**Small hybrid wheel-and-track robot for rover field trials**

**Who needs it and why**
- Our university rover group tests navigation in quarries, corridors and stairwells. It needs one small robot that rolls fast on hard ground and crawls on tracks over rubble and stairs.
- The group builds and repairs its own robots: 4 a year.

**Motion**
- At least 1.6 m/s on wheels and 0.7 m/s on tracks.
- Climbs stairs of 35 degrees with 180 mm risers, and stays parked there without power.
- Turns on the spot.
- A stop button on top halts all motion.

**Size and mass**
- Passes an 850 mm opening.
- No longer than 1.1 m, however it is stretched.
- At most 28 kg with payload, for two people to lift.

**What it carries**
- 2 kg of further payload.
- A PC/104 computer stack (cards 90 x 96 mm), three round 43 mm sonars looking backward and two 22 mm cameras looking ahead.
- Payload within 10 degrees of level when travelling fast on flat ground.

**Power and environment**
- 24 V; one hour of mixed running at a mean of 110 W.
- Batteries change in the field with hand tools, without taking off any running gear.
- Dust, grit and light rain.

**Cost and making**
- Aim: 12,000 euros a robot for material and bought-in work.
- Made by a small prototype workshop. There is no money for moulds or press tools, and one fitter does the assembly.

**Design reasoning**

**What stairs and corners ask**

I plan for 20 kg. A first sum of the pieces comes nearer 23 kg, so I size for 25 kg with payload, or 245 N. On 35-degree stairs the slope takes 245 x sin 35 = 141 N. Belts sliding on their supports, at a friction of 0.25, take 50 N more. The tracks must therefore pull 191 N together.

Nosings with 180 mm risers lie 180 / sin 35 = 314 mm apart. To rest on two of them at all times, the robot needs a base longer than 628 mm. A fixed track of 717 mm would do that, but it turns badly. With ground friction of 0.8 and tracks 324 mm apart, turning needs 0.8 x 245 x 717 / (4 x 324) = 108 N a track, plus 31 N of sliding. A 495 mm track needs 75 + 31 = 106 N. So the base must be short for turning and long for stairs.

**Two arms instead of a second undercarriage**

Wheels that drop from the chassis would need a lift and drive motors of their own. I put a short tracked arm, a flipper, on each drive axis, with a 160 mm wheel at its tip. Two more wheels run freely on fixed arms at the other end. I call that end the front, although the robot travels flippers first.

- Flippers straight out: the base grows from 495 to 717 mm for stairs.
- Flippers up: the robot lies on its main tracks. The front wheels hang 12 mm clear of a hard floor.
- Flippers pressed down, 74 degrees from the chassis: the tracks leave the ground and the robot stands on four wheels, tilted by 18.5 degrees.

Flippers of 350 mm would climb better, but they would make the robot 1.12 m long. At 222 mm it is 0.99 m. Both flippers share one shaft and one motor. Separate ones would add a motor, brake and gear train for a freedom that the brief doesn't ask for.

**Three motors round one axis**

Each track motor gives 3 N m at 330 rpm. A 32 to 96 gear pair turns this into 110 rpm and, with 4% loss, 8.6 N m. On a pulley of 70 mm pitch radius that is 123 N a track and 0.81 m/s. The flipper belt runs from 44 teeth to 22, so the tip wheel turns at 220 rpm, or 1.84 m/s.

On each side, main and flipper pulley are keyed to a hollow 7075 sleeve in 25 mm bearings. The flipper shaft runs through both sleeves in plain bushes. No wire crosses these joints, so the flippers turn without end.

With the flippers straight out and the whole weight on their tips, the shaft needs 245 x 0.222 = 54 N m. The flipper motor gives 28 N m rated and 56 at its current limit. That margin of 3% rests on an estimated mass, so the true load on the tips is to be worked out. A slip clutch in the large gear lets go at 62 N m, so a fall doesn't reach the gearhead in full. If one flipper takes all of that, its 12 mm square sees 62,000 / (0.208 x 12³) = 173 MPa in shear, against about 290 for 7075. With the tip wheel's bending, 280 x 96 / 288 = 93 MPa, that is 314 combined, against 503; the notch at the square's foot and fatigue are still to be checked. The tooth force is 62 / 0.0394 = 1,574 N, so this gear pair is steel and its pinion hardened. The track gears carry 13 / 0.048 = 271 N, and there the large gear can be hard-anodised aluminium.

**Tracks without a mould**

A moulded rubber track is ruled out by tooling. Stock T10 polyurethane belts with a V-guide need none, and cleats cut from profile are welded on. The guide runs in grooves and takes side forces.

A main pulley turned from aluminium would start as a 3 kg blank. At four robots a year and this cost aim, I print the pulleys in nylon powder, the large ones with thin spokes and a web. The belt supports are printed too. Those of the main tracks also form the battery pockets, which keeps the packs low and inside the tracks.

**Frame, wheels and belly**

Laser-cut 6061 plates stand on both sides of each track, tied by turned spacers. The inner plates are 3.04 mm thick. The outer ones are 2.28 mm, so that their free ends give way to small errors along the sleeve. Snail cams move the idlers by 6 mm to tension the belts.

When a stair nosing lies between two cleats, only 11.5 mm remain to the belly's screw heads. The belly pan is therefore a 1.9 mm skid plate.

A 9.5 mm tie rod between the inner plates serves as a lifting bar. With all 245 N at its middle it sees 245 x 232 / 4 / 84.8 = 168 MPa, against 503 for 7075.

**A payload box on a wedge**

Bolted flat to the chassis, the payload would lean 18.5 degrees in the wheel stance. A full wedge would make it level there and lean it 18.5 degrees on tracks. I choose 13.5 degrees: the box leans 5 degrees on wheels, and 13.5 on tracks, where the cameras look down at the obstacle.

The box is a folded tray and cover in 1.21 mm 5052. The three sonars sit in its front face. The cameras stand on the deck at the other end.

**Supply, stop and leads**

Two 12 V packs of 5 Ah in series hold 120 Wh. The stop button opens a relay that cuts all motors and lets their spring brakes close. Each track brake holds 0.4 x 21 x 3 = 25 N m, and the stairs ask 141 x 0.070 / 2 = 4.9. Pack leads enter the drive bay through grommets. The other leads stay under covers, and the long ones are tied to mounts.

**What four a year asks of the shapes**

Plates and sheets are laser-cut, and all folds have the same inner radius of 2 mm. Both gear cases are the same milled piece; the left one is turned over, so that the two track motors pass each other. Sleeves, axles, hubs and bearing housings are turned; the flipper shaft is ground. Motors, belts, tyres, bearings, clutch linings, computer and sensors are bought. The drive board and the sensor board are our own.

**Assembly and service**

The right side is built first, with gear case and sleeve. The flipper shaft and its drive follow, then cross bars and left side. Track motors go in from below, before the drive board and belly pan. The tray with its electronics is next. Each belt is laid round its pulleys and core on the bench, and all slide on together. Outer plates, packs, flippers, deck, cover and wheels follow. Whether one fitter can hold each group alone is to be tried. With the cover, deck, board and pan off, two screws free a track motor with its pinion.

**Check against the brief**

- Speed: met by calculation, 1.84 m/s against 1.6 and 0.81 against 0.7.
- Stairs: 246 N rated against 191 N; grip is to be tested, above all at the first step, where the trailing free wheels touch the floor before the tracks do. If it slips there, the wheel arms must be made to swing up for stairs; fixed that high, they would set the tracks on the floor in the wheel stance. Between drive axis and tip wheel, the flipper belts lie up to about 28 mm higher than the tracks, so the robot rocks from nosing to nosing. Near the ground the tip wheels run 2.3 times as fast as the tracks, and scrub, which the 191 N leave out. Nor is it shown that the robot won't tip back: its weight must act at least 314 mm from both ends of the base. Scrub and centre of gravity must be worked out before release.
- Parking: the brakes hold, with 25 N m against 4.9 a side; grip on the stairs is to be tested.
- Turning on the spot: met on tracks by calculation, 123 N against 106. Missed on wheels, where the robot makes only wide arcs and must drop onto its tracks for a corner. Omni wheels in place of the two free wheels would cure that, but grit would get into their rollers. Is turning on tracks enough for the group? Until it answers, this stays open.
- Stop: met; it cuts and brakes all three motors.
- Width: met, 754 mm of 850 over the axle ends. Length: met, 994 mm of 1,100 with flippers out and belts fully tensioned.
- Mass: about 25 kg of 28 with payload by estimate; to be weighed.
- Payload: met on the floor for strength and fixing. Loose on a bare floor it would slide on every slope, so four M4 nuts are clinched into the floor on the left, 24 x 88 mm apart, and short screws keep grit out until they are used. There is room for 34 x 115 mm, 85 mm high, on 3 mm feet that clear a screw head. Most loads of 2 kg are bulkier. They stand on top, on a plate held by longer screws in place of the four cover screws, 108 x 286 mm apart; the plate and a hole for the lead aren't in the model yet, and the plate's strength must be shown. 20 N in the middle of a 100 mm strip of floor gives 20 x 232 / 4 / 24.4 = 48 MPa, against about 190.
- Computer, sonars and cameras: met; each has its seat, for 90 x 96 mm cards, 43 mm and 22 mm.
- Level: met, 5 degrees of 10.
- Running time: 120 / 110 = 1.09 h at the new packs' full rating; not shown, since they give less at nearly 5 A and with age. To be tested; if they fall short, D cells of higher capacity must go in.
- Battery change: met, four screws a side. Flippers stowed along the sides cover the hatches, though. Without power, two hands must slip the clutch with 62 / 0.222 / 2 = 140 N at each tip wheel's axle. Stowed flippers only go up, and 280 N is more than the robot's 245, so it would rise before the clutch slips. This takes two people, one a side, each pressing the chassis down with the other hand. The clutch needs a hand release, unless the group accepts this; it has yet to be asked.
- Dust and rain: the drive bay has a silicone gasket and the housing has foam; to be tested. The packs' plugs lie outside both, among the tracks, and need sealed connectors.
- Cost: not costed; the parts list must be priced against the 12,000 euros. Stock belts, printed pulleys and laser-cut plates serve it.

design.py (build123d, millimetres) builds the pieces and their assembly, and ends with product, the parts list, where each made piece names the folder of its shop programs. Its other words: bodies: what moves as one, the first standing still; joins: how the copies of a body hold; joints: a tree, each at 0 in the pose drawn; couples: gears, screws, belts and cables; rolls: how it runs on the floor; order: each copy with the way it comes from, and how far; show: about six seconds of the product at work; along: threaded on before the wire is fixed; carries: the load of its use; yearly: how many are made in a year; spec: the ratings, loads, sizes and flows of such a product; drives: what moves each axis; tools: tool points with their payload; harnesses: wires and cables with their ends, holds and runs, cut to length. Part 1 of 4:

FILE: design.py
"""Hybrid wheel-and-track urban robot: two main tracks, two tracked flippers, four outboard wheels and a payload housing."""

import math

from build123d import *


# Three frames share x, across the robot. Chassis: u along the tracks toward the flippers and w up, from the drive axis.
# Flipper: from the drive axis toward the tip. Housing: s backward and t up, from the foot of the face with the ports.

# Stock and fasteners
SHEET = 1.21
BEND_R = 2
BELLY = 1.9
THIN_PLATE = 2.28
SIDE_PLATE = 3.04
PLATE = 4.76
THICK_PLATE = 6.35
SEAM = 0.2  # play between sheets
CUT_PLAY = 0.4  # of a pilot in a cut hole
PITCH = {3: 0.5, 4: 0.7, 5: 0.8, 6: 1, 8: 1.25, 30: 1.5, 48: 1}
CLEAR = {3: 3.4, 4: 4.5, 5: 5.5, 6: 6.6}
COUNTERBORE = {4: 8, 5: 9.5}
CLINCH = {3: (4.2, 6.3, 1.5), 4: (5.4, 7.9, 2), 5: (6.4, 8.7, 2)}  # hole, body, height
KEY_DEPTH = {3: (1.8, 1.4), 4: (2.5, 1.8), 5: (3, 2.3)}  # DIN 6885: in the shaft, in the hub
WHEEL_BEARING = (10, 22, 6)  # 6900
SLEEVE_BEARING = (25, 37, 7)  # 6805
SHAFT_BEARING = (15, 28, 7)  # 6902
PINION_BEARING = (12, 24, 6)  # 6901
SEAL = (30, 37, 4)
BUSH = (15, 17, 12)
BUSH_FLANGE = (23, 1)
PRINT_PLAY = 0.2
SEAT_FIT = 0.01  # M7, for an outer ring in aluminium
SEAT_LIP = 4  # off a bearing seat's diameter, for the shoulder behind the outer ring
SLIP_FIT = 0.02  # off a shaft, under a ring or hub that is clamped or bonded
PIN_FIT = 0.025  # off the reamed hole of an m6 pin
TAP_DEPTH = {3: 9, 4: 13, 5: 15, 6: 15}

# Wheels
WHEEL_D = 160
TYRE_W = 30
TYRE_SEAT_D = 110
RIM_D = 116
RIM_W = 24
RIM_INSIDE_D = 100
SPOKES = 5
SPOKE_W = 15
WHEEL_BOSS = (44, 12)
WHEEL_PILOT = 16
WHEEL_PCD = 30
HUB_FLANGE = (42, 6)
HUB_L = 25
FRONT_WHEEL_X = 242
TIP_WHEEL_X = 354
AXLE_COLLAR_D = 12.7
AXLE_THREAD_L = 13
AXLE_RING = (13.5, 3)

# Tracks: T10 timing belts to DIN 7721, with a K10 V-guide
TOOTH_PITCH = 10
TOOTH = (5.3, 3.5, 2.5)  # width at root and tip, height
LAND = 0.93  # from the pitch line to the belt's inner face
BELT_T = 2
VEE = (10, 6, 6)  # width at root and tip, height
VEE_PLAY = 0.5
PULLEY_TEETH = 44
TIP_TEETH = 22
TRACK_TEETH = 143
FLIPPER_TEETH = 78
TRACK_W = 88
FLIPPER_TRACK_W = 51
TRACK_CLEATS = (16, 10, 68)  # count, height, run to the first one
FLIPPER_CLEATS = (9, 7, 43)
CLEAT_W = (11, 6)
PLATE_EDGE = 7  # the side plates end so far inside the pitch line, where a belt that is pushed in cannot reach them
IDLER_PULLEY_W = 75
TIP_PULLEY_W = 35
TIP_PULLEY_HOLES = (10, 39, 9)  # diameter, circle, count
PULLEY_RIM = 3
PULLEY_HUB_D = 36
PULLEY_SPOKES = 11
PULLEY_WEB = 2
SKID_T = 2.5
CORE_WALL = 1.5
CORE_ROOM = 2.5  # from a pulley's pitch circle to the core
CAM_RISE = 6  # of the snail cams that tension the belts
CAM_SWEEP = 300
CAM_SET = 2  # of the rise, with a new belt taut
IDLER_CAM_R = 12  # as set
CAM_PIN = (4, 8)

# Stance
TILT = 18.5
HOUSING_TILT = 5
HOUSING_FOOT = (10, 187)  # y, z
ARM_REACH = 114  # from the idler to the front axle
ARM_RISE = 11  # keeps the front wheels off the ground when the robot lies on its tracks

# Stations across the robot, from its middle
BODY_X = 116
OUTER_PLATE_X = 205
FLIPPER_INNER_X = 215
FLIPPER_OUTER_X = 259
TRACK_X = 162
PULLEY_X = 124
SLEEVE_END_X = 257
SHAFT_END_X = 282
MOTOR_PLATE_X = 57
OUTER_BEARING_X = 203.5

# Gearing
DRIVE_GEARS = (1, 32, 96)  # module, pinion, gear
FLIPPER_GEARS = (1.25, 21, 63)
BACKLASH = 0.08
DRIVE_GEAR_W = 12
PINION_W = 13
QUENCH_R = 0.5  # in the corners of the hardened pinion's keyway
FLIPPER_GEAR_W = 12
FLIPPER_GEAR_ROOM = 1.2  # to the motor plate: gear and clutch float with the shaft, midway between their two plates
DRIVE_GEAR_HOLES = (20, 63, 8)  # diameter, circle, count
PULLER_HOLES = [(0, 10.5), (0, -10.5)]
DRIVE_MOTOR_ANGLE = 202
FLIPPER_MOTOR_ANGLE = 110
GEARHEAD_D = 42
GEARHEAD_PILOT = 28
GEARHEAD_PCD = 35
MOTOR_SHAFT = (12, 29.5)
MOTOR_KEY_L = 12
DRIVE_MOTOR_D = 40
FLIPPER_MOTOR_D = 35
DRIVE_MOTOR_L = (41, 71, 21)  # gearhead, motor, brake with encoder
FLIPPER_MOTOR_L = (48, 71, 21)
MOTOR_FLANGE = (50, 5, 46, 15.5, 59)  # flange, its thickness, spigot, length in all, span of the two screws
FLANGE_PILOT_L = 2.5
FLANGE_SEAT = (8.5, 14.5)  # of its bearing, from the gearhead's face
FLANGE_THREAD_L = 8.5
FLANGE_GRIP = 10  # under the heads of the gearhead's screws
MOTOR_CAP_D = 32
CASE_H = 26
CASE_FLOOR = 8.5
PLATE_GRIP = {4: 4, 5: 3}  # under the sunk heads in motor plate and pinion plate
CASE_R = 56
CASE_OUTLINE = [(CASE_R, -33), (CASE_R, 33), (33, CASE_R), (-35, CASE_R), (-88, -10), (-88, -46), (-78, -CASE_R), (33, -CASE_R)]
CASE_RADII = [8] * len(CASE_OUTLINE)
CASE_POCKET = (51, 23.5)  # radii round the gear and round the pinion
CASE_DISH = (24, 6, 38)  # lightening in the floor: diameter, depth, distance from the axis
CASE_DISH_ANGLES = (29, 122, 243, 297, 343)
CASE_BOLT_R = 57
CASE_DOWEL = (4, 10, 6)  # diameter, length, depth in the case
PLATE_SPIGOT = (SLEEVE_BEARING[1] - SEAT_FIT - SEAT_LIP - SLIP_FIT, 1, 0.3)  # of the pinion plate, in the lip of the gear case's bearing seat: diameter, length, chamfer
POST_R = 28  # from the flipper motor
POST_ANGLES = (355, 115, 175)
LUG_R = 7
POST_D = 9.525
SHAFT_D = 14.97
SHAFT_SQUARE = 12  # DIN 79
END_FLOAT = 0.35  # of each flipper hub on its bush
SLEEVE_BORE = 16
PULLEY_KEY_L = 36  # bears on the printed hubs
SLEEVE_RING = (28.5, 4)
CIRCLIP = (23.9, 1.3, 1.2)  # DIN 471 for 25: groove, its width, the ring
CUP = (60, 6, 42, 51)  # flange, its thickness, pilot, bolt circle
ANGLE_SENSOR = (40, 9.5, 52, 3)  # case, its height, span of its lugs, their thickness
SENSOR_ROTOR = (24, 17)

# Slip clutch in the flipper gear: 2 faces x 0.3 x 3600 N x 28.5 mm = 62 N m
CLUTCH_WEB = 4
CLUTCH_RECESS = 68
LINING = (47, 66, 1.5)  # bore, outside, thickness
CLUTCH_FLANGE = 3
CLUTCH_BOSS = 46
CLUTCH_THREAD = 30
CLUTCH_TAIL = (27.5, 16)
CLUTCH_L = 46
CLUTCH_KEY_L = 45
CLUTCH_PIN = (4, 10, 38)  # diameter, length, circle
CLUTCH_PIN_HOLE = 4.1
DISC_SPRING = (31, 63, 1.8, 3)  # DIN 2093 C 63: bore, outside, thickness, fitted height; 4.15 when free
CLUTCH_NUT = (44, 10.7)

# Frame
FRAME_SPACER_D = 11.112
FRAME_SPACERS = [(-340, 44), (-340, -44), (-132, 44), (-132, -44), (-415, 0)]  # the last also holds the wheel arm
ARM_BOLT = (-545, 7)
ARM_W = 26
IDLER_HUB_D = 28
GRIP_SLOT = (-377, 42, 24)  # u, length, height
PLATE_WINDOW = (-116, 168, 64)  # u, length, height
TIE_ROD = (-518, -50)
TIE_ROD_D = 9.525
BAR = 12.7
BELLY_REAR = -215
BELLY_CHAMFER = 21.5
NOSE_LAP = 10
SEALANT = 4  # width of a bead
COVER_SCREW_X = 95
LEAD_HOLE = (-112, 0)
PACK = (171, 69, 64)  # ten D cells of IEC 60086's largest size, in two rows and a sleeve
PACK_POCKET = (172, 71)
PACK_FLOOR = 2
PACK_U = -244
STRAP = (20, 0.6)
PAD = (60, 25, 6)
PAD_PITCH = 90
PAD_SQUEEZE = 0.3
HATCH_OPENING = (216, PACK_POCKET[1])  # takes the pack, and leaves a hand room at its plug
HATCH_U = -223
HATCH_LAP = 3
HATCH_WINGS = (140, 98, 6)  # length, height, edge to the screws
CORE_U = (-455, -40)
PORTAL_S = 156
PORTAL_H = 132
PORTAL_ARCH = (60, 46, 66)  # half width at the feet and at the top, depth of the beam
FLANGE = 22
FLANGE_HOLE = 13  # from the web's outer face
PORTAL_TOP_X = 90
PORTAL_SIDE_T = (-50, -112)

# Flippers and wheel housings
FLIPPER_SPACER_D = 9.525
FLIPPER_SPACERS = [(90, 26), (90, -26), (178, 0)]  # the last also carries the cam
FLIPPER_CORE_U = (50, 198)
FLIPPER_HUB = (50, 7, 26, 38)  # flange, its thickness, boss and pilot, bolt circle
HOUSING_PILOT = 27
HOUSING_NECK = 28
HOUSING_BORE = 18
TIP_HOUSING = (54, 20, 52, 43)  # barrel, its length, end of the cone, bolt circle
FRONT_HOUSING = (47, 6.5, 9.5, 38)
TIP_TRAVEL = (-1, 3)  # tensions the flipper's belt
TIP_GRIP = 17  # of the housing, under the heads of its screws
TIP_FLUTE = 9.525
CLAMP_RING = (33, 53)
NUT_ROOM = 24
INSERT_FLATS = 19.05

# Payload housing and deck
HOUSING_L = 366
HOUSING_H = 108
FACET = (48, 28)
LIP_SCREW_X = (-85, 0, 85)
PORT_D = 53
PORT_PITCH = 65
PORT_T = 42
PORT_THREAD = 48
PORT_L = 12
PORT_RELIEF = 2
PORT_NUT = (56, 9)
SONAR = (43, 14)
TOP_SCREW_X = 54
STAYS = [(70, 98.5), (-70, 98.5)]
FRONT_BULKHEAD_S = 80
FRONT_BULKHEAD_W = 154
TRAY_SCREWS = [(352, 22), (295, 12)]
PAYLOAD_AT = (-92, 152)
PAYLOAD_PITCH = (24, 88)
SOCKET_AT = (160, 27)
SOCKET_CAP = (22, 4)
GASKET = 4  # square
GASKET_SQUEEZE = 0.28
AERIAL_AT = (88, 66)
AERIAL = (115, 7)  # length, lean
GROMMET = (16, 12, 19, 2)  # hole, bore, flange, its thickness
LEAD_GROMMET = (12, 8, 15, 2)
DUCT_X = 18
DUCT_W = 36
DUCT_T = 85
DECK_LOOM_X = 28
BULKHEAD_GROMMETS = [(-30, 30), (30, 30), (DUCT_X, DUCT_T)]
WELL_T = 66
RISER_S = 498
DECK_T = 104
DECK_BAR_S = 472
BLOCK_S = 387  # of the blocks behind the screws in the cheeks' corners
BLOCK_L = 18
BLOCK_PITCH = 8
DOME_AT = (-64, 419)
DOME_D = 96
DOME_H = 98
DOME_SKIRT = 40
DOME_CROWN = (54, 72)  # diameter, height of its foot
DOME_PCD = 84
SHELL = 2
COMPASS = (56, 22, 24, 80)  # base, its height, pedestal, height in all: up in the dome, away from the motors
STOP_AT = (8, 520)
GPS_AT = (-96, 521)
GPS = (32, 9)
SWITCH_AT = (66, 392)
POD = (84, 40, 28)
POD_X = 68
POD_S = 615
POD_SCREW = (35, -12)  # from the pod's middle
CAMERA = (22, 22, 24)
CAMERA_SCREW_X = 7
CAMERA_LEAD_X = 24
WINDOW = (18, 1)
WIRE_HOLE = 10

# Electronics
BOARD_T = 1.6
STANDOFF_H = 10
BOARD_SPACER = (3.2, 6, 5)
DRIVE_BOARD = (168, 112)
DRIVE_BOARD_U = -148
SENSOR_BOARD = (96, 50)
SENSOR_BOARD_AT = (0, 122)
BOARD_EDGE = 5
BOARD_CORNER = 3
MOTOR_CHANNELS = {"right": (-19, "J7", "J8"), "left": (19, "J9", "J10"), "flipper": (-57, "J11", "J12")}  # x of the bridge, sockets of the motor and of its encoder and brake
MOTOR_AMPS = {"right": (6, 9), "left": (6, 9), "flipper": (3, 6)}  # rated, limit
CARD = (90.17, 95.89, 15.24)  # PC/104: width, length, pitch of the stack
CARD_PATTERN = [(5.08, 5.08), (85.09, 5.08), (8.89, 90.81), (82.55, 90.81)]  # PC/104 holes, from the card's corner
COMPUTER_AT = (-45, 262)
RADIO = (54, 86, 22)
RADIO_AT = (70, 282)
IMU = (44, 44, 24)
IMU_AT = (-45, 182)


def polar(radius, angle):
    return radius * math.cos(math.radians(angle)), radius * math.sin(math.radians(angle))


def turned(point, angle):
    c, s = polar(1, angle)
    return point[0] * c - point[1] * s, point[0] * s + point[1] * c


def bolt_circle(diameter, count=4, start=45, centre=(0, 0)):
    return [(centre[0] + x, centre[1] + y) for x, y in (polar(diameter / 2, start + 360 * k / count) for k in range(count))]


def around(centre, offsets):
    return [(centre[0] + x, centre[1] + y) for x, y in offsets]


def corners(width, length, edge):
    return [(i * (width / 2 - edge), j * (length / 2 - edge)) for i in (1, -1) for j in (1, -1)]


def belt_centres(teeth, large, small):
    """The distance between two pulleys at which a belt of so many teeth is taut."""
    centres = teeth * TOOTH_PITCH / 2
    for _ in range(20):
        lean = math.asin((large - small) / centres)
        centres = (teeth * TOOTH_PITCH - math.pi * (large + small) - 2 * lean * (large - small)) / (2 * math.cos(lean))
    return centres


PULLEY_R = PULLEY_TEETH * TOOTH_PITCH / math.tau
TIP_R = TIP_TEETH * TOOTH_PITCH / math.tau
TRACK_L = belt_centres(TRACK_TEETH, PULLEY_R, PULLEY_R)
FLIPPER_L = belt_centres(FLIPPER_TEETH, PULLEY_R, TIP_R)
BACK = BELT_T - LAND
SKID = LAND + TOOTH[2] + 0.5
IDLER = (-TRACK_L, 0)
TIP = (FLIPPER_L, 0)
IDLER_SLOT = (-TRACK_L + CAM_SET - CAM_RISE / 2, 0)
TIP_SLOT = (FLIPPER_L + sum(TIP_TRAVEL) / 2, 0)
IDLER_PIN = (IDLER_CAM_R + CAM_PIN[0] / 2 - TRACK_L, 0)
FRONT_AXLE = (-TRACK_L - ARM_REACH, ARM_RISE)
PIVOT_Y = -turned(FRONT_AXLE, TILT)[0]
PIVOT_Z = WHEEL_D / 2 - turned(FRONT_AXLE, TILT)[1]
FLIPPER_ANGLE = TILT + math.degrees(math.asin((PIVOT_Z - WHEEL_D / 2) / FLIPPER_L))

CHEEK_X = BODY_X - SHEET
PANEL_X = CHEEK_X - SEAM
NOTCH_X = CHEEK_X - BEND_R - 0.5
CASE_X = CHEEK_X - CASE_H
FRAME_X = BODY_X + SIDE_PLATE
FRAME_GAP = OUTER_PLATE_X - FRAME_X
ARM_X = OUTER_PLATE_X + THIN_PLATE
SLEEVE_X = CASE_X + CASE_FLOOR - SLEEVE_BEARING[2]
DRIVE_GEAR_X = CASE_X + CASE_FLOOR + SLEEVE_RING[1]
CUP_LIP_X = OUTER_BEARING_X + SLEEVE_BEARING[2]
CUP_X = OUTER_BEARING_X - 0.5
PULLEY_W = OUTER_BEARING_X - SLEEVE_RING[1] - PULLEY_X
FLIPPER_PULLEY_X = OUTER_BEARING_X + SLEEVE_BEARING[2] + SLEEVE_RING[1]
FLIPPER_FRAME_X = FLIPPER_INNER_X + THIN_PLATE
FLIPPER_GAP = FLIPPER_OUTER_X - FLIPPER_FRAME_X
FLIPPER_TRACK_X = FLIPPER_FRAME_X + FLIPPER_GAP / 2
FLIPPER_RIM_X = (FLIPPER_INNER_X + 4, FLIPPER_OUTER_X - AXLE_RING[1])
CIRCLIP_X = SLEEVE_END_X - 4
FLIPPER_HUB_X = SLEEVE_END_X + BUSH_FLANGE[1] + END_FLOAT
FLIPPER_GEAR_X = MOTOR_PLATE_X + CASE_FLOOR + FLIPPER_GEAR_ROOM
PINION_PLATE_X = CASE_X - CASE_FLOOR
LINING_X = [FLIPPER_GEAR_X + (FLIPPER_GEAR_W - CLUTCH_WEB) / 2 - LINING[2], FLIPPER_GEAR_X + (FLIPPER_GEAR_W + CLUTCH_WEB) / 2]
CLUTCH_X = LINING_X[1] + LINING[2] + CLUTCH_FLANGE - CLUTCH_L
CLUTCH_BOSS_Z = LINING_X[0] + 1 - CLUTCH_X  # leaves the linings 1 to wear
PRESSURE_PLATE_X = LINING_X[0] - SIDE_PLATE
SHAFT_TIP_X = SHAFT_END_X - 0.5  # short of the hub's end, so that the end screw draws the hub against the square's shoulder
TIP_PULLEY_X = FLIPPER_RIM_X[0] + 9
SLEEVE_KEYS = [(DRIVE_GEAR_X + 5.5, 10), (TRACK_X, PULLEY_KEY_L), (FLIPPER_PULLEY_X + 19, PULLEY_KEY_L)]  # station, length
AXLE_KEY_L = 16
HUB_X = -TYRE_W / 2  # the hub's inner end, from the wheel's middle plane
NOSE_X = HUB_X - AXLE_RING[1]  # the bearing housing's outer end, likewise
TIP_KEYS = [(TIP_PULLEY_X + FLIPPER_RIM_X[1]) / 2, TIP_WHEEL_X + HUB_X + HUB_L / 2]

DRIVE_MOTOR = polar(DRIVE_GEARS[0] * sum(DRIVE_GEARS[1:]) / 2, DRIVE_MOTOR_ANGLE)
FLIPPER_MOTOR = polar(FLIPPER_GEARS[0] * sum(FLIPPER_GEARS[1:]) / 2, FLIPPER_MOTOR_ANGLE)
CASE_BOLTS = [*(polar(CASE_BOLT_R, a) for a in (45, -45, 141)), (-79, -45)]
CASE_DOWELS = [polar(CASE_BOLT_R, a) for a in (-56, 153)]
CASE_DISHES = [polar(CASE_DISH[2], a) for a in CASE_DISH_ANGLES]
SENSOR_LUGS = bolt_circle(ANGLE_SENSOR[2], 2, 90)
BACK_SCREWS = [*SENSOR_LUGS, *(polar(47.5, a) for a in (55, 150))]  # in a gear case's back: for the pinion plate on the right, the angle sensor on the left
FLANGE_EARS = bolt_circle(MOTOR_FLANGE[4], 2, DRIVE_MOTOR_ANGLE - 90)
FLIPPER_MOTOR_TURN = FLIPPER_MOTOR_ANGLE - 90
FLIPPER_MOTOR_SCREWS = bolt_circle(GEARHEAD_PCD, 4, 45 + FLIPPER_MOTOR_TURN, FLIPPER_MOTOR)
POSTS = around(FLIPPER_MOTOR, [polar(POST_R, a) for a in POST_ANGLES])
CLUTCH_PINS = bolt_circle(CLUTCH_PIN[2], 3, 30)
DRIVE_BOARD_HOLES = [*corners(*DRIVE_BOARD, BOARD_EDGE), (0, DRIVE_BOARD[1] / 2 - BOARD_EDGE), (0, BOARD_EDGE - DRIVE_BOARD[1] / 2)]
SENSOR_BOARD_HOLES = corners(*SENSOR_BOARD, BOARD_EDGE)
CARD_HOLES = around((-CARD[0] / 2, -CARD[1] / 2), CARD_PATTERN)
RADIO_HOLES = [(0, 32), (0, -32)]
IMU_HOLES = [(15, 0), (-15, 0)]
COMPASS_HOLES = [(20, 0), (-20, 0)]
GPS_HOLES = [(11, 0), (-11, 0)]
DUCT_L = RISER_S - HOUSING_L - 2 * SEAM
DUCT_AT = (DUCT_X, (HOUSING_L + RISER_S) / 2)
DUCT_HOLES = [(13, -40), (-13, 20)]
DOME_HOLES = bolt_circle(DOME_PCD, 3, -90)
POD_HOLES = [(i * POD_SCREW[0], POD_SCREW[1]) for i in (1, -1)]
CAMERA_HOLES = [(i * CAMERA_SCREW_X, POD_SCREW[1]) for i in (1, -1)]
PODS = [(POD_X, POD_S), (-POD_X, POD_S)]
CAMERA_LEADS = [(i * (POD_X - CAMERA_LEAD_X), POD_S + POD_SCREW[1]) for i in (1, -1)]
PORTS = [(k * PORT_PITCH, PORT_T) for k in (1, 0, -1)]
BULKHEAD_SCREWS = [(i * TOP_SCREW_X, s - FLANGE_HOLE) for s in (FRONT_BULKHEAD_S, HOUSING_L) for i in (1, -1)]
LIP_SCREWS = [(x, FLANGE_HOLE) for x in LIP_SCREW_X]
DECK_LIP_SCREWS = [(i * COVER_SCREW_X, WELL_T - FLANGE_HOLE) for i in (1, -1)]
BLOCKS = [(i * (CHEEK_X - BAR / 2), BLOCK_S) for i in (1, -1)]
DECK_BAR_T = WELL_T - SHEET - BAR / 2
CHEEK_SCREW = (BLOCK_S + BLOCK_PITCH / 2, DECK_BAR_T)
PORTAL_TOP_SCREWS = [(i * PORTAL_TOP_X, PORTAL_S - FLANGE_HOLE) for i in (1, -1)]
PORTAL_SIDE_SCREWS = [(PORTAL_S - FLANGE_HOLE, t) for t in PORTAL_SIDE_T]
UNIT_SCREWS = around(COMPUTER_AT, CARD_HOLES) + around(RADIO_AT, RADIO_HOLES) + around(IMU_AT, IMU_HOLES)
PAYLOAD_SCREWS = around(PAYLOAD_AT, corners(*PAYLOAD_PITCH, 0))
HATCH_SCREWS = around((HATCH_U, 0), corners(*HATCH_WINGS))
CASE_SCREW_X = CASE_X + CASE_FLOOR / 2


def on_chassis(point):
    """A point s, t of the housing as u, w of the chassis."""
    y, z = turned(point, HOUSING_TILT)
    return turned((y + HOUSING_FOOT[0] - PIVOT_Y, z + HOUSING_FOOT[1] - PIVOT_Z), -TILT)


def on_housing(point):
    """A point u, w of the chassis as s, t of the housing."""
    y, z = turned(point, TILT)
    return turned((y + PIVOT_Y - HOUSING_FOOT[0], z + PIVOT_Z - HOUSING_FOOT[1]), -HOUSING_TILT)


WEDGE = TILT - HOUSING_TILT
BELLY_BARS_U = sorted({DRIVE_BOARD_U + u for _, u in DRIVE_BOARD_HOLES})
BAR_THREADS = sorted({COVER_SCREW_X, -COVER_SCREW_X, *(x for x, _ in DRIVE_BOARD_HOLES)})
CROSS_BARS = [*((u, BAR / 2 - CASE_R) for u in BELLY_BARS_U), on_chassis((DECK_BAR_S, DECK_BAR_T))]
BAR_TURNS = (0, 0, -WEDGE)
NOSE_U = CASE_R + BELLY + SHEET
NOSE_END = on_housing((NOSE_U, -NOSE_LAP))
NOSE_TOP = (NOSE_END[0] - (DECK_T - NOSE_END[1]) * math.tan(math.radians(WEDGE)), DECK_T)
DECK_LINE = [NOSE_END, NOSE_TOP, (RISER_S, DECK_T), (RISER_S, WELL_T), (HOUSING_L + SEAM, WELL_T)]
TRAY_HEEL = on_chassis((HOUSING_L + SEAM, -SEAM))

CHASSIS = Pos(0, PIVOT_Y, PIVOT_Z) * Rot(TILT, 0, 0)
HOUSING = Pos(0, *HOUSING_FOOT) * Rot(HOUSING_TILT, 0, 0)
OVER = Rot(180, 0, 0)
RIGHT = CHASSIS * Plane.YZ.location  # z points outboard
LEFT = RIGHT * OVER
SIDES = (RIGHT, LEFT)
FLIPPERS = (RIGHT * Rot(0, 0, -FLIPPER_ANGLE), LEFT * Rot(0, 0, FLIPPER_ANGLE))
UP = (Align.CENTER, Align.CENTER, Align.MIN)
DOWN = (Align.CENTER, Align.CENTER, Align.MAX)


# Sketches and features that several pieces share

def half_section(*points):
    """The section of a turned piece through points (diameter, z) or (diameter, z, chamfer)."""
    with BuildSketch(Plane.XZ) as section:
        with BuildLine():
            Polyline([(p[0] / 2, p[1]) for p in points], close=True)
        make_face()
        for p in points:
            if len(p) == 3:
                chamfer(section.vertices().sort_by_distance((p[0] / 2, p[1], 0))[0], p[2])
    return section.sketch


def wrapped(*circles):
    """The outline of a band drawn counterclockwise round circles (centre, radius)."""
    runs = []
    for (a, ra), (b, rb) in zip(circles, circles[1:] + circles[:1]):
        way = math.degrees(math.atan2(b[1] - a[1], b[0] - a[0]) - math.acos((ra - rb) / math.dist(a, b)))
        runs.append((Vector(a) + Vector(polar(ra, way)), Vector(b) + Vector(polar(rb, way))))
    with BuildSketch() as outline:
        with BuildLine():
            for (start, end), (following, _) in zip(runs, runs[1:] + runs[:1]):
                Line(start, end)
                TangentArc(end, following, tangent=end - start)
        make_face()
    return outline.sketch


def belt_outline(small, centres, lift=0):
    """What a belt encloses, to so far outside its pitch line."""
    return wrapped(((0, 0), PULLEY_R + lift), ((centres, 0), small + lift))


def rounded_polygon(points, radii):
    with BuildSketch() as outline:
        with BuildLine():
            Polyline(points, close=True)
        make_face()
        for point, radius in zip(points, radii):
            if radius:
                fillet(outline.vertices().sort_by_distance(Vector(point))[0], radius)
    return outline.sketch


def folded(*line, sheet=SHEET):
    """The section of a folded sheet: one face follows the line, and the metal lies to its left."""
    points = [Vector(p) for p in line]
    ways = [(b - a).normalized() for a, b in zip(points, points[1:])]
    normals = [Vector(-way.Y, way.X) for way in ways]
    other = [p + (m + n) * (sheet / (1 + m.dot(n))) for p, m, n in zip(points, normals[:1] + normals, normals + normals[-1:])]
    left = [a.cross(b).Z > 0 for a, b in zip(ways, ways[1:])]
    radii = [0, *(BEND_R + sheet * k for k in left), 0, 0, *(BEND_R + sheet * (not k) for k in left[::-1]), 0]
    return rounded_polygon(points + other[::-1], radii)


def taper(root, tip, start, end):
    """A tooth, groove or cleat that stands along x."""
    return rounded_polygon([(start, -root / 2), (end, -tip / 2), (end, tip / 2), (start, root / 2)][::1 if end > start else -1], [])


def gear_outline(module, teeth):
    """Involute teeth of 20 degrees, one of them on +x."""
    pitch = module * teeth / 2
    base, tip, root = pitch * math.cos(math.radians(20)), pitch + module, pitch - 1.25 * module

    def roll(radius):
        angle = math.acos(min(base / radius, 1))
        return math.tan(angle) - angle

    def half(radius):
        return math.degrees((math.pi * module / 2 - BACKLASH) / (2 * pitch) + roll(pitch) - roll(radius))

    with BuildLine() as tooth:
        for side in (-1, 1):
            ThreePointArc([polar(r, side * half(r)) for r in (root, pitch, tip)])
        Line(polar(tip, -half(tip)), polar(tip, half(tip)))
        Line(polar(root, half(root)), polar(root, 360 / teeth - half(root)))
    return Face(Wire([edge.rotate(Axis.Z, 360 * k / teeth) for k in range(teeth) for edge in tooth.wire().edges()]))


def holes(points, diameter, plane=Plane.XY, depth=None):
    with Locations([plane.location * Pos(*p) for p in points]):
        Hole(diameter / 2, depth)


def tapped(points, size, plane):
    """Blind threads, drilled three pitches deeper."""
    holes(points, size, plane, TAP_DEPTH[size])
    holes(points, size - PITCH[size], plane, TAP_DEPTH[size] + 3 * PITCH[size])


def keyed_bore(diameter, key, play=0, corner=0):
    with BuildSketch() as bore:
        Rectangle(diameter / 2 + KEY_DEPTH[key][1], key + play / 2, align=(Align.MIN, Align.CENTER))
        if corner:
            fillet(bore.vertices(), corner)
        Circle((diameter + play) / 2)
    return bore.sketch


def keyseat(diameter, key, z, length):
    """A closed keyway on the +x side of a shaft along z."""
    with BuildSketch(Plane.YZ.offset(diameter / 2 - KEY_DEPTH[key][0])) as seat:
        with Locations((0, z)):
            SlotOverall(length, key, rotation=90)
    extrude(seat.sketch, amount=key, mode=Mode.SUBTRACT)


def lead_in(diameter, *stations):
    """Chamfers at the two mouths of a printed bore."""
    low, high = stations
    revolve(half_section((0, low), (diameter + 1.6, low), (diameter - 0.4, low + 1), (diameter - 0.4, high - 1), (diameter + 1.6, high), (0, high)), Axis.Z, mode=Mode.SUBTRACT)


def tapped_rod(diameter, length, size):
    with BuildPart() as rod:
        revolve(half_section((0, 0), (diameter, 0, 0.4), (diameter, length, 0.4), (0, length)), Axis.Z)
        for z in (0, length):
            tapped([(0, 0)], size, Plane.XY.offset(z))
    return rod.part


def counterbored(points, size, top, floor):
    """Holes for socket head screws whose heads stand on a floor."""
    with Locations([(*p, top) for p in points]):
        CounterBoreHole(CLEAR[size] / 2, COUNTERBORE[size] / 2, top - floor)


def seat_for(bearing):
    return bearing[1] - SEAT_FIT, bearing[2]


def bearing_seat(bearing, centre=(0, 0)):
    """A seat with a lead-in and a lip for the outer ring, in a floor."""
    outside, width = seat_for(bearing)
    seat = CASE_FLOOR - width
    section = half_section((0, 0), (outside - SEAT_LIP, 0), (outside - SEAT_LIP, seat), (outside, seat), (outside, CASE_FLOOR - 0.4), (outside + 0.8, CASE_FLOOR), (0, CASE_FLOOR))
    revolve(Pos(*centre) * section, Axis((*centre, 0), (0, 0, 1)), mode=Mode.SUBTRACT)


def handed(points, hand):
    """The left gear case is the right one turned over, so that the two drive motors pass each other."""
    return [(u, hand * w) for u, w in points]


# Frame

def inner_plate(hand):
    with BuildPart() as plate:
        extrude(belt_outline(PULLEY_R, -TRACK_L, -PLATE_EDGE), amount=SIDE_PLATE)
        with BuildSketch():
            with Locations(IDLER_SLOT):
                SlotCenterToCenter(CAM_RISE, CLEAR[6])  # tensions the track
            with Locations((PLATE_WINDOW[0], 0)):
                RectangleRounded(*PLATE_WINDOW[1:], 20)  # lightening, closed by the cheek
        extrude(amount=SIDE_PLATE, mode=Mode.SUBTRACT)
        holes([(0, 0)], SEAL[1])
        holes([IDLER_PIN], CAM_PIN[0] - PIN_FIT)
        holes(FRAME_SPACERS, CLEAR[5])
        holes([*handed(CASE_BOLTS, hand), *CROSS_BARS, TIE_ROD, *map(on_chassis, TRAY_SCREWS + PORTAL_SIDE_SCREWS)], CLEAR[4])
        holes(handed(CASE_DOWELS, hand), CASE_DOWEL[0] + 0.02)
    return plate.part


def make_right_plate():
    return inner_plate(1)


def make_left_plate():
    return inner_plate(-1)


def make_outer_plate():
    with BuildPart() as plate:
        extrude(belt_outline(PULLEY_R, -TRACK_L, -PLATE_EDGE), amount=THIN_PLATE)
        with BuildSketch():
            with Locations(IDLER_SLOT):
                SlotCenterToCenter(CAM_RISE, CLEAR[6])
            with Locations((GRIP_SLOT[0], 0)):
                RectangleRounded(*GRIP_SLOT[1:], 8)
            with Locations((HATCH_U, 0)):
                RectangleRounded(*HATCH_OPENING, 8)
        extrude(amount=THIN_PLATE, mode=Mode.SUBTRACT)
        holes([(0, 0)], CUP[2] + CUT_PLAY)
        holes(bolt_circle(CUP[3]), CLEAR[4])
        holes(FRAME_SPACERS, CLEAR[5])
        holes([ARM_BOLT], CLINCH[5][0])
        holes(HATCH_SCREWS, CLINCH[3][0])
    return plate.part


def make_battery_hatch():
    with BuildPart() as hatch:
        with BuildSketch() as outline:
            with Locations((HATCH_U, 0)):
                Rectangle(*(side + 2 * HATCH_LAP for side in HATCH_OPENING))
                Rectangle(*HATCH_WINGS[:2])
            fillet(outline.vertices(), 4)
        extrude(amount=SHEET)
        holes(HATCH_SCREWS, CLEAR[3])
    return hatch.part


CHEEK_FOOT = [(BELLY_REAR, -CASE_R - BELLY), (NOSE_U - BELLY_CHAMFER - 2, -CASE_R - BELLY), (NOSE_U, BELLY_CHAMFER + 2 - CASE_R - BELLY)]
CHEEK_RADII = [0, *[BEND_R + BELLY] * 3, *[BEND_R + SHEET] * 2, BEND_R]


def cheek(hand):
    """Side wall of the drive bay, and lid of the gear case."""
    outline = [(BELLY_REAR, TRAY_HEEL[1]), *CHEEK_FOOT, *map(on_chassis, DECK_LINE[1:]), TRAY_HEEL]
    with BuildPart() as wall:
        extrude(rounded_polygon(outline, CHEEK_RADII), amount=SHEET)
        holes([(0, 0)], SEAL[0] + 3)
        holes([LEAD_HOLE], LEAD_GROMMET[0])
        holes([on_chassis(CHEEK_SCREW)], CLEAR[3])
        holes(FRAME_SPACERS[2:4], CLEAR[5])
        holes([*handed(CASE_BOLTS + CASE_DOWELS, hand), *CROSS_BARS], CLEAR[4])
    return wall.part


def make_right_cheek():
    return cheek(1)


def make_left_cheek():
    return cheek(-1)


def make_frame_spacer():
    return tapped_rod(FRAME_SPACER_D, FRAME_GAP, 5)


def make_tie_rod():
    return tapped_rod(TIE_ROD_D, 2 * BODY_X, 4)


def make_cross_bar():
    with BuildPart() as bar:
        Box(2 * CHEEK_X, BAR, BAR)
        for x in (CHEEK_X, -CHEEK_X):
            tapped([(0, 0)], 4, Plane.YZ.offset(x))
        holes([(x, 0) for x in BAR_THREADS], 3)
    return bar.part


def make_cheek_block():
    """Ties the upper corner of a cheek to the deck's well."""
    with BuildPart() as block:
        Box(BAR, BLOCK_L, BAR)
        holes([(BLOCK_PITCH / 2, 0)], 3, Plane.YZ)
        holes([(0, -BLOCK_PITCH / 2)], 3)
    return block.part


def make_portal():
    """The arch between the side plates that carries the housing's front."""
    relief = BEND_R + SHEET + 1.5
    foot, top, beam = PORTAL_ARCH
    with BuildPart() as portal:
        extrude(Pos(0, 0, -PORTAL_H) * folded((BODY_X, -FLANGE), (BODY_X, 0), (-BODY_X, 0), (-BODY_X, -FLANGE)), amount=PORTAL_H - relief, dir=(0, 0, 1))
        extrude(Plane.YZ * folded((0, -FLANGE), (0, 0), (-FLANGE, 0)), amount=BODY_X - relief, both=True)
        extrude(Plane.XZ * rounded_polygon([(foot, -PORTAL_H), (top, -beam), (-top, -beam), (-foot, -PORTAL_H)], [0, 12, 12]), amount=2 * SHEET, both=True, mode=Mode.SUBTRACT)
        holes([(x, -FLANGE_HOLE) for x, _ in PORTAL_TOP_SCREWS], CLINCH[4][0])
        holes([(-FLANGE_HOLE, t) for t in PORTAL_SIDE_T], CLINCH[4][0], Plane.YZ)
    return portal.part


BELLY_SCREWS = [(i * x, u) for x, u in (*((COVER_SCREW_X, u) for u in BELLY_BARS_U), (CASE_SCREW_X, 0)) for i in (1, -1)]
NOSE_SCREWS = [(CASE_SCREW_X, 0), (-CASE_SCREW_X, 0)]
BELLY_LINE = [(CASE_R, NOSE_LAP), (CASE_R, BELLY_CHAMFER - CASE_R), (CASE_R - BELLY_CHAMFER, -CASE_R), (BELLY_REAR + BELLY, -CASE_R), (BELLY_REAR + BELLY, TRAY_HEEL[1])]
DECK_FOLDS = [*DECK_LINE[:-1], (HOUSING_L, WELL_T), (HOUSING_L, WELL_T - FLANGE)]


def make_belly_pan():
    """The skid plate under the drive bay; it bears on two cross bars and on the gear cases."""
    with BuildPart() as pan:
        extrude(Plane.YZ * folded(*BELLY_LINE, sheet=BELLY), amount=PANEL_X, both=True)
        holes(BELLY_SCREWS, CLEAR[3])
        holes(NOSE_SCREWS, CLEAR[3], Plane.XZ.offset(-CASE_R), 2 * BELLY)
    return pan.part


def make_bay_sealant():
    """A gasket formed in place: a bead round each cheek that fills the seams of pan, deck and bulkhead, and two across, at the pan's end and the well's."""
    lip, heel = (HOUSING_L, WELL_T), on_chassis((HOUSING_L, 0))
    bay = rounded_polygon([(BELLY_REAR, TRAY_HEEL[1]), *CHEEK_FOOT, *map(on_chassis, DECK_FOLDS[1:-1]), heel], CHEEK_RADII)
    skins = [folded(*BELLY_LINE, sheet=BELLY), folded(*map(on_chassis, DECK_FOLDS))]
    bend = BEND_R + SHEET
    with BuildPart() as sealant:
        for hand in (1, -1):
            for width in (SEAM, SEALANT):
                with BuildSketch(Plane.YZ.offset(hand * CHEEK_X)):
                    add(bay)
                    offset(amount=-BELLY - SEALANT, mode=Mode.SUBTRACT)
                    add(rounded_polygon(handed(CASE_OUTLINE, hand)[::hand], CASE_RADII), mode=Mode.SUBTRACT)
                    with Locations([Pos(*p) * Rot(0, 0, a) for p, a in zip(CROSS_BARS, BAR_TURNS)]):
                        Rectangle(BAR, BAR, mode=Mode.SUBTRACT)
                    with Locations(on_chassis((BLOCK_S, DECK_BAR_T))):
                        Rectangle(BLOCK_L, BAR, -WEDGE, mode=Mode.SUBTRACT)
                    if width > SEAM:
                        add(skins, mode=Mode.SUBTRACT)
                extrude(amount=width, dir=(-hand, 0, 0))
        with BuildSketch(Plane.YZ):
            add(rounded_polygon([on_chassis(p) for p in around(lip, [(0, 0), (0, -bend), (bend, 0)])], []))
            with Locations(on_chassis((HOUSING_L + bend, WELL_T - bend))):
                Circle(bend, mode=Mode.SUBTRACT)
            add(rounded_polygon([(BELLY_REAR, TRAY_HEEL[1]), *around(BELLY_LINE[-1], [(0, 0), (0, -SEALANT)]), heel, on_chassis((HOUSING_L - BELLY - SEALANT, 0))], []))
        extrude(amount=CHEEK_X, both=True)
    return sealant.part


def make_wheel_arm():
    with BuildPart() as arm:
        extrude(wrapped((FRONT_AXLE, FRONT_HOUSING[0] / 2 + 4), (FRAME_SPACERS[-1], ARM_W / 2)), amount=THICK_PLATE)
        with BuildSketch():
            with Locations(IDLER_SLOT):
                SlotCenterToCenter(CAM_RISE, CLEAR[6])
        extrude(amount=THICK_PLATE, mode=Mode.SUBTRACT)
        holes([FRONT_AXLE], HOUSING_PILOT + CUT_PLAY)
        holes(bolt_circle(FRONT_HOUSING[3], centre=FRONT_AXLE), CLEAR[4])
        holes([ARM_BOLT, FRAME_SPACERS[-1]], CLEAR[5])
        holes([IDLER_PIN], CAM_PIN[0] - PIN_FIT)
    return arm.part


# Drives

def make_gear_case():
    top = Plane.XY.offset(CASE_H)
    with BuildPart() as case:
        extrude(rounded_polygon(CASE_OUTLINE, CASE_RADII), amount=CASE_H)
        extrude(Pos(0, 0, CASE_FLOOR) * wrapped(((0, 0), CASE_POCKET[0]), (DRIVE_MOTOR, CASE_POCKET[1])), amount=CASE_H, mode=Mode.SUBTRACT)
        bearing_seat(SLEEVE_BEARING)
        holes([DRIVE_MOTOR], MOTOR_FLANGE[2])  # the pinion passes through
        holes(around(DRIVE_MOTOR, FLANGE_EARS), 4, depth=FLANGE_THREAD_L)
        holes(around(DRIVE_MOTOR, FLANGE_EARS), 4 - PITCH[4], depth=FLANGE_THREAD_L + 2 * PITCH[4])
        holes(CASE_DISHES, CASE_DISH[0], Plane.XY.offset(CASE_FLOOR), CASE_DISH[1])
        holes(BACK_SCREWS, 5)
        tapped(CASE_BOLTS, 4, top)
        holes(CASE_DOWELS, CASE_DOWEL[0] - PIN_FIT, top, CASE_DOWEL[2] + 2)
        for w in (CASE_R, -CASE_R):  # for the belly pan, whichever way up the case lies
            tapped([(0, CASE_FLOOR / 2)], 3, Plane.XZ.offset(w))
        tapped([(0, CASE_FLOOR / 2)], 3, Plane.YZ.offset(CASE_R))
    return case.part


def make_motor_flange():
    """Carries a drive motor, and a bearing close behind its pinion. Two screws in the bay free all of it from the gear case."""
    flange, thickness, spigot, end, _ = MOTOR_FLANGE
    (seat, _), (mouth, lip) = seat_for(PINION_BEARING), FLANGE_SEAT
    with BuildPart() as carrier:
        extrude(wrapped((FLANGE_EARS[0], 4.5), ((0, 0), flange / 2), (FLANGE_EARS[1], 4.5), ((0, 0), (spigot - SLIP_FIT) / 2)), amount=thickness)  # its narrow side passes the flipper gear
        revolve(half_section((0, 0), (spigot - SLIP_FIT, 0), (spigot - SLIP_FIT, end, 0.5), (0, end)), Axis.Z)
        revolve(half_section(
            (0, 0), (GEARHEAD_PILOT, 0), (GEARHEAD_PILOT, FLANGE_PILOT_L), (seat + 0.2, FLANGE_PILOT_L), (seat + 0.2, mouth), (seat, mouth),
            (seat, lip), (seat - 4, lip), (seat - 4, end), (0, end)), Axis.Z, mode=Mode.SUBTRACT)
        counterbored(bolt_circle(GEARHEAD_PCD), 4, end, FLANGE_GRIP)
        holes(FLANGE_EARS, CLEAR[4])
    return carrier.part


def make_motor_plate():
    """Carries the flipper motor. It stops short of the cross shaft, so that both come off after three screws."""
    with BuildPart() as plate:
        extrude(wrapped(*((p, LUG_R) for p in (POSTS[0], FLIPPER_MOTOR_SCREWS[0], *POSTS[1:], FLIPPER_MOTOR_SCREWS[2]))), amount=CASE_FLOOR)
        holes([FLIPPER_MOTOR], GEARHEAD_PILOT)
        counterbored(FLIPPER_MOTOR_SCREWS, 4, CASE_FLOOR, PLATE_GRIP[4])
        holes(POSTS, CLEAR[5])  # the play lets the motor's shaft centre itself in its outer bearing
    return plate.part


def make_pinion_plate():
    """Bears the cross shaft and the free end of the flipper pinion's shaft. It lies turned over on the right gear case, centred by a spigot."""
    spigot, length, edge = PLATE_SPIGOT
    bore = seat_for(SHAFT_BEARING)[0] - SEAT_LIP
    with BuildPart() as plate:
        lugs = handed([BACK_SCREWS[1], BACK_SCREWS[3], POSTS[2], POSTS[1], BACK_SCREWS[2]], -1)
        extrude(wrapped(((0, 0), SHAFT_BEARING[1] / 2 + 6), *((p, LUG_R) for p in lugs)), amount=CASE_FLOOR)
        revolve(half_section((bore, -length), (spigot, -length, edge), (spigot, 0), (bore, 0)), Axis.Z)
        bearing_seat(SHAFT_BEARING)
        bearing_seat(PINION_BEARING, *handed([FLIPPER_MOTOR], -1))
        counterbored(handed(BACK_SCREWS, -1), 5, CASE_FLOOR, PLATE_GRIP[5])
        holes(handed(POSTS, -1), 5)
    return plate.part


def ring(bore, outside, length, edge=0.3):
    with BuildPart() as part:
        revolve(half_section((bore, 0, edge), (outside, 0, edge), (outside, length, edge), (bore, length, edge)), Axis.Z)
    return part.part


def make_motor_post():
    return ring(CLEAR[5], POST_D, PINION_PLATE_X - MOTOR_PLATE_X - CASE_FLOOR)


def spur_gear(module, teeth, width, bore, key, corner=0):
    with BuildPart() as gear:
        extrude(gear_outline(module, teeth), amount=width)
        revolve(half_section((0, 0), (bore + 0.8, 0), (bore, 0.4), (bore, width - 0.4), (bore + 0.8, width), (0, width)), Axis.Z, mode=Mode.SUBTRACT)
        extrude(keyed_bore(bore, key, corner=corner), amount=width, mode=Mode.SUBTRACT)
    return gear.part


PINION_BORE = MOTOR_SHAFT[0] + 0.03  # keyed and bonded: the gearhead's bearings would not stand a press


def make_drive_pinion():
    with BuildPart() as pinion:
        add(spur_gear(*DRIVE_GEARS[:2], PINION_W, PINION_BORE, 4))
        holes(PULLER_HOLES, 4)
    return pinion.part


def make_drive_gear():
    with BuildPart() as gear:
        add(spur_gear(*DRIVE_GEARS[::2], DRIVE_GEAR_W, SLEEVE_BEARING[0], 5))
        holes(bolt_circle(*DRIVE_GEAR_HOLES[1:]), DRIVE_GEAR_HOLES[0])
    return gear.part


def make_flipper_pinion():
    return spur_gear(*FLIPPER_GEARS[:2], PINION_W, PINION_BORE, 4, QUENCH_R)


def flipper_gear_section():
    module, _, teeth = FLIPPER_GEARS
    tip, low, high = module * (teeth + 2), (FLIPPER_GEAR_W - CLUTCH_WEB) / 2, (FLIPPER_GEAR_W + CLUTCH_WEB) / 2
    return half_section(
        (CLUTCH_BOSS, low, 0.3), (CLUTCH_RECESS, low), (CLUTCH_RECESS, 0, 0.4), (tip, 0), (tip, FLIPPER_GEAR_W), (CLUTCH_RECESS, FLIPPER_GEAR_W, 0.4), (CLUTCH_RECESS, high), (CLUTCH_BOSS, high, 0.3))


def make_flipper_gear():
    """Runs on the clutch hub, and drives it by its web between two linings."""
    with BuildPart() as gear:
        extrude(gear_outline(*FLIPPER_GEARS[::2]), amount=FLIPPER_GEAR_W)
        revolve(flipper_gear_section(), Axis.Z, mode=Mode.INTERSECT)
    return gear.part


def make_clutch_hub():
    bore, boss, (tail, thread) = SHAFT_BEARING[0], CLUTCH_BOSS - 0.05, CLUTCH_TAIL
    shoulder, face = CLUTCH_BOSS_Z, CLUTCH_L - CLUTCH_FLANGE
    with BuildPart() as hub:
        revolve(half_section(
            (bore, 0, 0.4), (tail, 0, 0.5), (tail, thread), (CLUTCH_THREAD, thread, 1), (CLUTCH_THREAD, shoulder), (boss, shoulder, 0.4), (boss, face),
            (LINING[1], face, 0.3), (LINING[1], CLUTCH_L, 0.5), (bore, CLUTCH_L, 0.4)), Axis.Z)
        extrude(keyed_bore(bore, 5), amount=CLUTCH_L, mode=Mode.SUBTRACT)
        holes(CLUTCH_PINS, CLUTCH_PIN[0] - PIN_FIT)
        holes([(0, thread / 2)], 5, Plane.YZ.offset(tail / 2), (tail - bore) / 2)
    return hub.part


def make_pressure_plate():
    with BuildPart() as plate:
        Cylinder(LINING[1] / 2, SIDE_PLATE, align=UP)
        holes([(0, 0)], CLUTCH_THREAD + CUT_PLAY)
        holes(CLUTCH_PINS, CLUTCH_PIN_HOLE)
    return plate.part


def make_drive_sleeve():
    """Carries the drive gear and both pulleys of a side; the flipper shaft runs through it."""
    seat, collar, slip = SLEEVE_BEARING[0] - SLIP_FIT, SEAL[0], SLEEVE_BEARING[0] - 0.05
    gear_end, pulley, bearing_end, groove, end = (x - SLEEVE_X for x in (DRIVE_GEAR_X + DRIVE_GEAR_W, PULLEY_X, OUTER_PLATE_X + SLEEVE_BEARING[2], CIRCLIP_X, SLEEVE_END_X))
    with BuildPart() as sleeve:
        revolve(half_section(
            (BUSH[1], 0, 0.5), (seat, 0, 0.5), (seat, gear_end), (collar, gear_end, 0.3), (collar, pulley, 0.8), (seat, pulley), (seat, bearing_end), (slip, bearing_end + 1),
            (slip, groove), (CIRCLIP[0], groove), (CIRCLIP[0], groove + CIRCLIP[1]), (slip, groove + CIRCLIP[1]), (slip, end, 0.5),
            (BUSH[1], end, 0.5), (BUSH[1], end - BUSH[2]), (SLEEVE_BORE, end - BUSH[2]), (SLEEVE_BORE, BUSH[2]), (BUSH[1], BUSH[2])), Axis.Z)
        for x, length in SLEEVE_KEYS:
            keyseat(SLEEVE_BEARING[0], 5, x - SLEEVE_X, length)
    return sleeve.part


def make_sleeve_ring():
    return ring(SLEEVE_BEARING[0] + 0.15, *SLEEVE_RING)


def make_bearing_cup():
    """The sleeve's outer bearing is pressed into it. The outer plate's free end yields to the tolerances of the stack."""
    flange, thickness, pilot, circle = CUP
    (seat, _), face, lip = seat_for(SLEEVE_BEARING), ARM_X - CUP_X, CUP_LIP_X - CUP_X
    with BuildPart() as cup:
        revolve(half_section((seat, 0, 0.4), (pilot, 0, 0.4), (pilot, face), (flange, face, 0.3), (flange, face + thickness, 0.5), (seat - 5, face + thickness, 0.3), (seat - 5, lip), (seat, lip)), Axis.Z)
        holes(bolt_circle(circle), 4)
    return cup.part


def make_flipper_shaft():
    with BuildPart() as shaft:
        revolve(half_section((0, -SHAFT_TIP_X), (SHAFT_D, -SHAFT_TIP_X, 0.3), (SHAFT_D, SHAFT_TIP_X, 0.3), (0, SHAFT_TIP_X)), Axis.Z)
        keyseat(SHAFT_BEARING[0], 5, CLUTCH_X + CLUTCH_L / 2, CLUTCH_KEY_L)
        for side in (1, -1):
            with BuildSketch(Plane.XY.offset(side * FLIPPER_HUB_X)):
                Circle(SHAFT_D)
                Rectangle(SHAFT_SQUARE - SLIP_FIT, SHAFT_SQUARE - SLIP_FIT, mode=Mode.SUBTRACT)
            extrude(amount=side * (SHAFT_TIP_X - FLIPPER_HUB_X), mode=Mode.SUBTRACT)
            tapped([(0, 0)], 5, Plane.XY.offset(side * SHAFT_TIP_X))
    return shaft.part


# Pulleys and tracks

def toothed_rim(teeth):
    radius = teeth * TOOTH_PITCH / math.tau - LAND
    groove = taper(TOOTH[0] + 1, TOOTH[1] + 0.4, radius, radius - TOOTH[2] - 0.4)
    with BuildSketch() as rim:
        Circle(radius)
        with PolarLocations(0, teeth):
            add(groove, mode=Mode.SUBTRACT)
    return rim.sketch


def vee_section(radius, play=0):
    """The V-guide of a belt on this pitch radius, or its groove."""
    return Plane.XZ * taper(VEE[0] + 2 * play, VEE[1] + 2 * play, radius - LAND + play, radius - LAND - VEE[2] - play)

def spoked_wheel(start, end, middle):
    """A large pulley between two stations; at the third lie the groove for the V-guide and a web."""
    inside, rib = PULLEY_R - SKID - PULLEY_RIM, PULLEY_R - LAND - VEE[2] - VEE_PLAY - PULLEY_WEB
    with BuildSketch() as windows:
        Circle(inside)
        Circle(PULLEY_HUB_D / 2, mode=Mode.SUBTRACT)
        with PolarLocations(inside / 2, PULLEY_SPOKES):
            Rectangle(inside + 1, PULLEY_WEB, mode=Mode.SUBTRACT)
        fillet(windows.vertices(), 2.5)
    web = [(PULLEY_HUB_D - 1, PULLEY_WEB / 2), (2 * rib, PULLEY_WEB / 2), (2 * rib, VEE[0] / 2), (2 * inside + 1, VEE[0] / 2 + 1)]
    extrude(Pos(0, 0, start) * toothed_rim(PULLEY_TEETH), amount=end - start)
    extrude(windows.sketch, amount=end, mode=Mode.SUBTRACT)
    revolve(Pos(0, 0, middle) * half_section(*handed(web, -1), *web[::-1]), Axis.Z)
    revolve(Pos(0, 0, middle) * vee_section(PULLEY_R, VEE_PLAY), Axis.Z, mode=Mode.SUBTRACT)


def make_drive_pulley():
    with BuildPart() as pulley:
        spoked_wheel(0, PULLEY_W, TRACK_X - PULLEY_X)
        extrude(keyed_bore(SLEEVE_BEARING[0], 5, PRINT_PLAY), amount=PULLEY_W, mode=Mode.SUBTRACT)
        lead_in(SLEEVE_BEARING[0], 0, PULLEY_W)
    return pulley.part


def make_idler_pulley():
    with BuildPart() as pulley:
        spoked_wheel(0, IDLER_PULLEY_W, TRACK_X - PULLEY_X)
        holes([(0, 0)], IDLER_HUB_D + PRINT_PLAY)
        lead_in(IDLER_HUB_D, 0, IDLER_PULLEY_W)
    return pulley.part


def make_flipper_pulley():
    start, end, middle, hub = (x - FLIPPER_PULLEY_X for x in (*FLIPPER_RIM_X, FLIPPER_TRACK_X, CIRCLIP_X - 3 * PRINT_PLAY))
    with BuildPart() as pulley:
        spoked_wheel(start, end, middle)
        Cylinder(PULLEY_HUB_D / 2 - 0.5, hub, align=UP)
        holes([(0, 0)], FLIPPER_HUB[0], Plane.XY.offset(end), end - hub)  # room for the circlip and the hub's screws
        extrude(keyed_bore(SLEEVE_BEARING[0], 5, PRINT_PLAY), amount=end, mode=Mode.SUBTRACT)
        lead_in(SLEEVE_BEARING[0], 0, hub)
    return pulley.part


def make_tip_pulley():
    recess, middle = (x - FLIPPER_RIM_X[0] for x in (TIP_PULLEY_X, FLIPPER_TRACK_X))
    with BuildPart() as pulley:
        extrude(toothed_rim(TIP_TEETH), amount=TIP_PULLEY_W)
        revolve(Pos(0, 0, middle) * vee_section(TIP_R, VEE_PLAY), Axis.Z, mode=Mode.SUBTRACT)
        holes(bolt_circle(*TIP_PULLEY_HOLES[1:]), TIP_PULLEY_HOLES[0])
        holes([(0, 0)], NUT_ROOM, depth=recess)
        with BuildSketch():
            RegularPolygon(INSERT_FLATS / 2 + PRINT_PLAY, 6, major_radius=False)
        extrude(amount=TIP_PULLEY_W, mode=Mode.SUBTRACT)
    return pulley.part


def make_pulley_insert():
    """Takes the key's load and the nut's clamp, and is driven by the tip pulley through its flats."""
    length, bore = FLIPPER_RIM_X[1] - TIP_PULLEY_X, WHEEL_BEARING[0]
    with BuildPart() as insert:
        with BuildSketch():
            RegularPolygon(INSERT_FLATS / 2, 6, major_radius=False)
        extrude(amount=length)
        revolve(half_section((0, 0), (bore + 0.8, 0), (bore, 0.4), (bore, length - 0.4), (bore + 0.8, length), (0, length)), Axis.Z, mode=Mode.SUBTRACT)
        extrude(keyed_bore(bore, 3), amount=length, mode=Mode.SUBTRACT)
    return insert.part


def make_idler_hub():
    seat, width = seat_for(WHEEL_BEARING)
    end, collar, shoulder = FRAME_GAP - 2 * AXLE_RING[1], IDLER_HUB_D + 3, PULLEY_X - FRAME_X - AXLE_RING[1]
    with BuildPart() as hub:
        revolve(half_section(
            (seat, 0, 0.4), (collar, 0, 0.5), (collar, shoulder), (IDLER_HUB_D, shoulder), (IDLER_HUB_D, end, 0.5),
            (seat, end, 0.4), (seat, end - width), (HOUSING_BORE, end - width), (HOUSING_BORE, width), (seat, width)), Axis.Z)
    return hub.part


def make_idler_axle():
    seat, shoulder = WHEEL_BEARING[0] - SLIP_FIT, AXLE_RING[1] + WHEEL_BEARING[2]
    with BuildPart() as axle:
        revolve(half_section((0, 0), (seat, 0, 0.4), (seat, shoulder), (AXLE_COLLAR_D, shoulder), (AXLE_COLLAR_D, FRAME_GAP - shoulder), (seat, FRAME_GAP - shoulder), (seat, FRAME_GAP, 0.4), (0, FRAME_GAP)), Axis.Z)
        for z in (0, FRAME_GAP):
            tapped([(0, 0)], 6, Plane.XY.offset(z))
    return axle.part


def on_belt(run, small, centres):
    """The place so far along a belt's pitch line, counterclockwise from -x of the large pulley; its x points outward."""
    lean = math.asin((PULLEY_R - small) / centres)
    wrap, straight = PULLEY_R * (math.pi / 2 + lean), centres * math.cos(lean)
    length = 2 * (wrap + straight + small * (math.pi / 2 - lean))
    side = 1 if run % length <= length / 2 else -1
    run = min(run % length, -run % length)
    angle = 180 + math.degrees(min(run, wrap) / PULLEY_R + max(run - wrap - straight, 0) / small)
    if run <= wrap + straight:
        x, y = turned((PULLEY_R, max(run - wrap, 0)), angle)
    else:
        x, y = around((centres, 0), [polar(small, angle)])[0]
    return Pos(x, side * y) * Rot(0, 0, side * angle)


def vee(small, centres, play=0):
    """A belt's V-guide, or the room that it needs."""
    with BuildPart() as guide:
        sweep(Rot(0, 0, 180 * (centres > 0)) * vee_section(PULLEY_R, play), belt_outline(small, centres).wire())
    return guide.part


def track(teeth, small, centres, width):
    """An endless belt. Its nylon-faced teeth slide on the skids, and its V-guide takes the side forces."""
    edge = Pos(0, 0, -width / 2)
    tooth = edge * taper(TOOTH[0] + 0.7, TOOTH[1], 1 - LAND, -LAND - TOOTH[2])
    with BuildPart() as belt:
        extrude(edge * belt_outline(small, centres, BACK), amount=width)
        extrude(edge * belt_outline(small, centres, -LAND), amount=width, mode=Mode.SUBTRACT)
        add(vee(small, centres))  # drawn without its notches
        extrude(Sketch([on_belt(k * TOOTH_PITCH, small, centres) * tooth for k in range(teeth)]), amount=width)
    return belt.part


def make_main_track():
    return track(TRACK_TEETH, PULLEY_R, TRACK_L, TRACK_W)


def make_flipper_track():
    return track(FLIPPER_TEETH, TIP_R, FLIPPER_L, FLIPPER_TRACK_W)


def cleat(height, width):
    with BuildPart() as bar:
        extrude(taper(*CLEAT_W, 0, height), amount=width / 2, both=True)
    return bar.part


def make_main_cleat():
    return cleat(TRACK_CLEATS[1], TRACK_W)


def make_flipper_cleat():
    return cleat(FLIPPER_CLEATS[1], FLIPPER_TRACK_W)
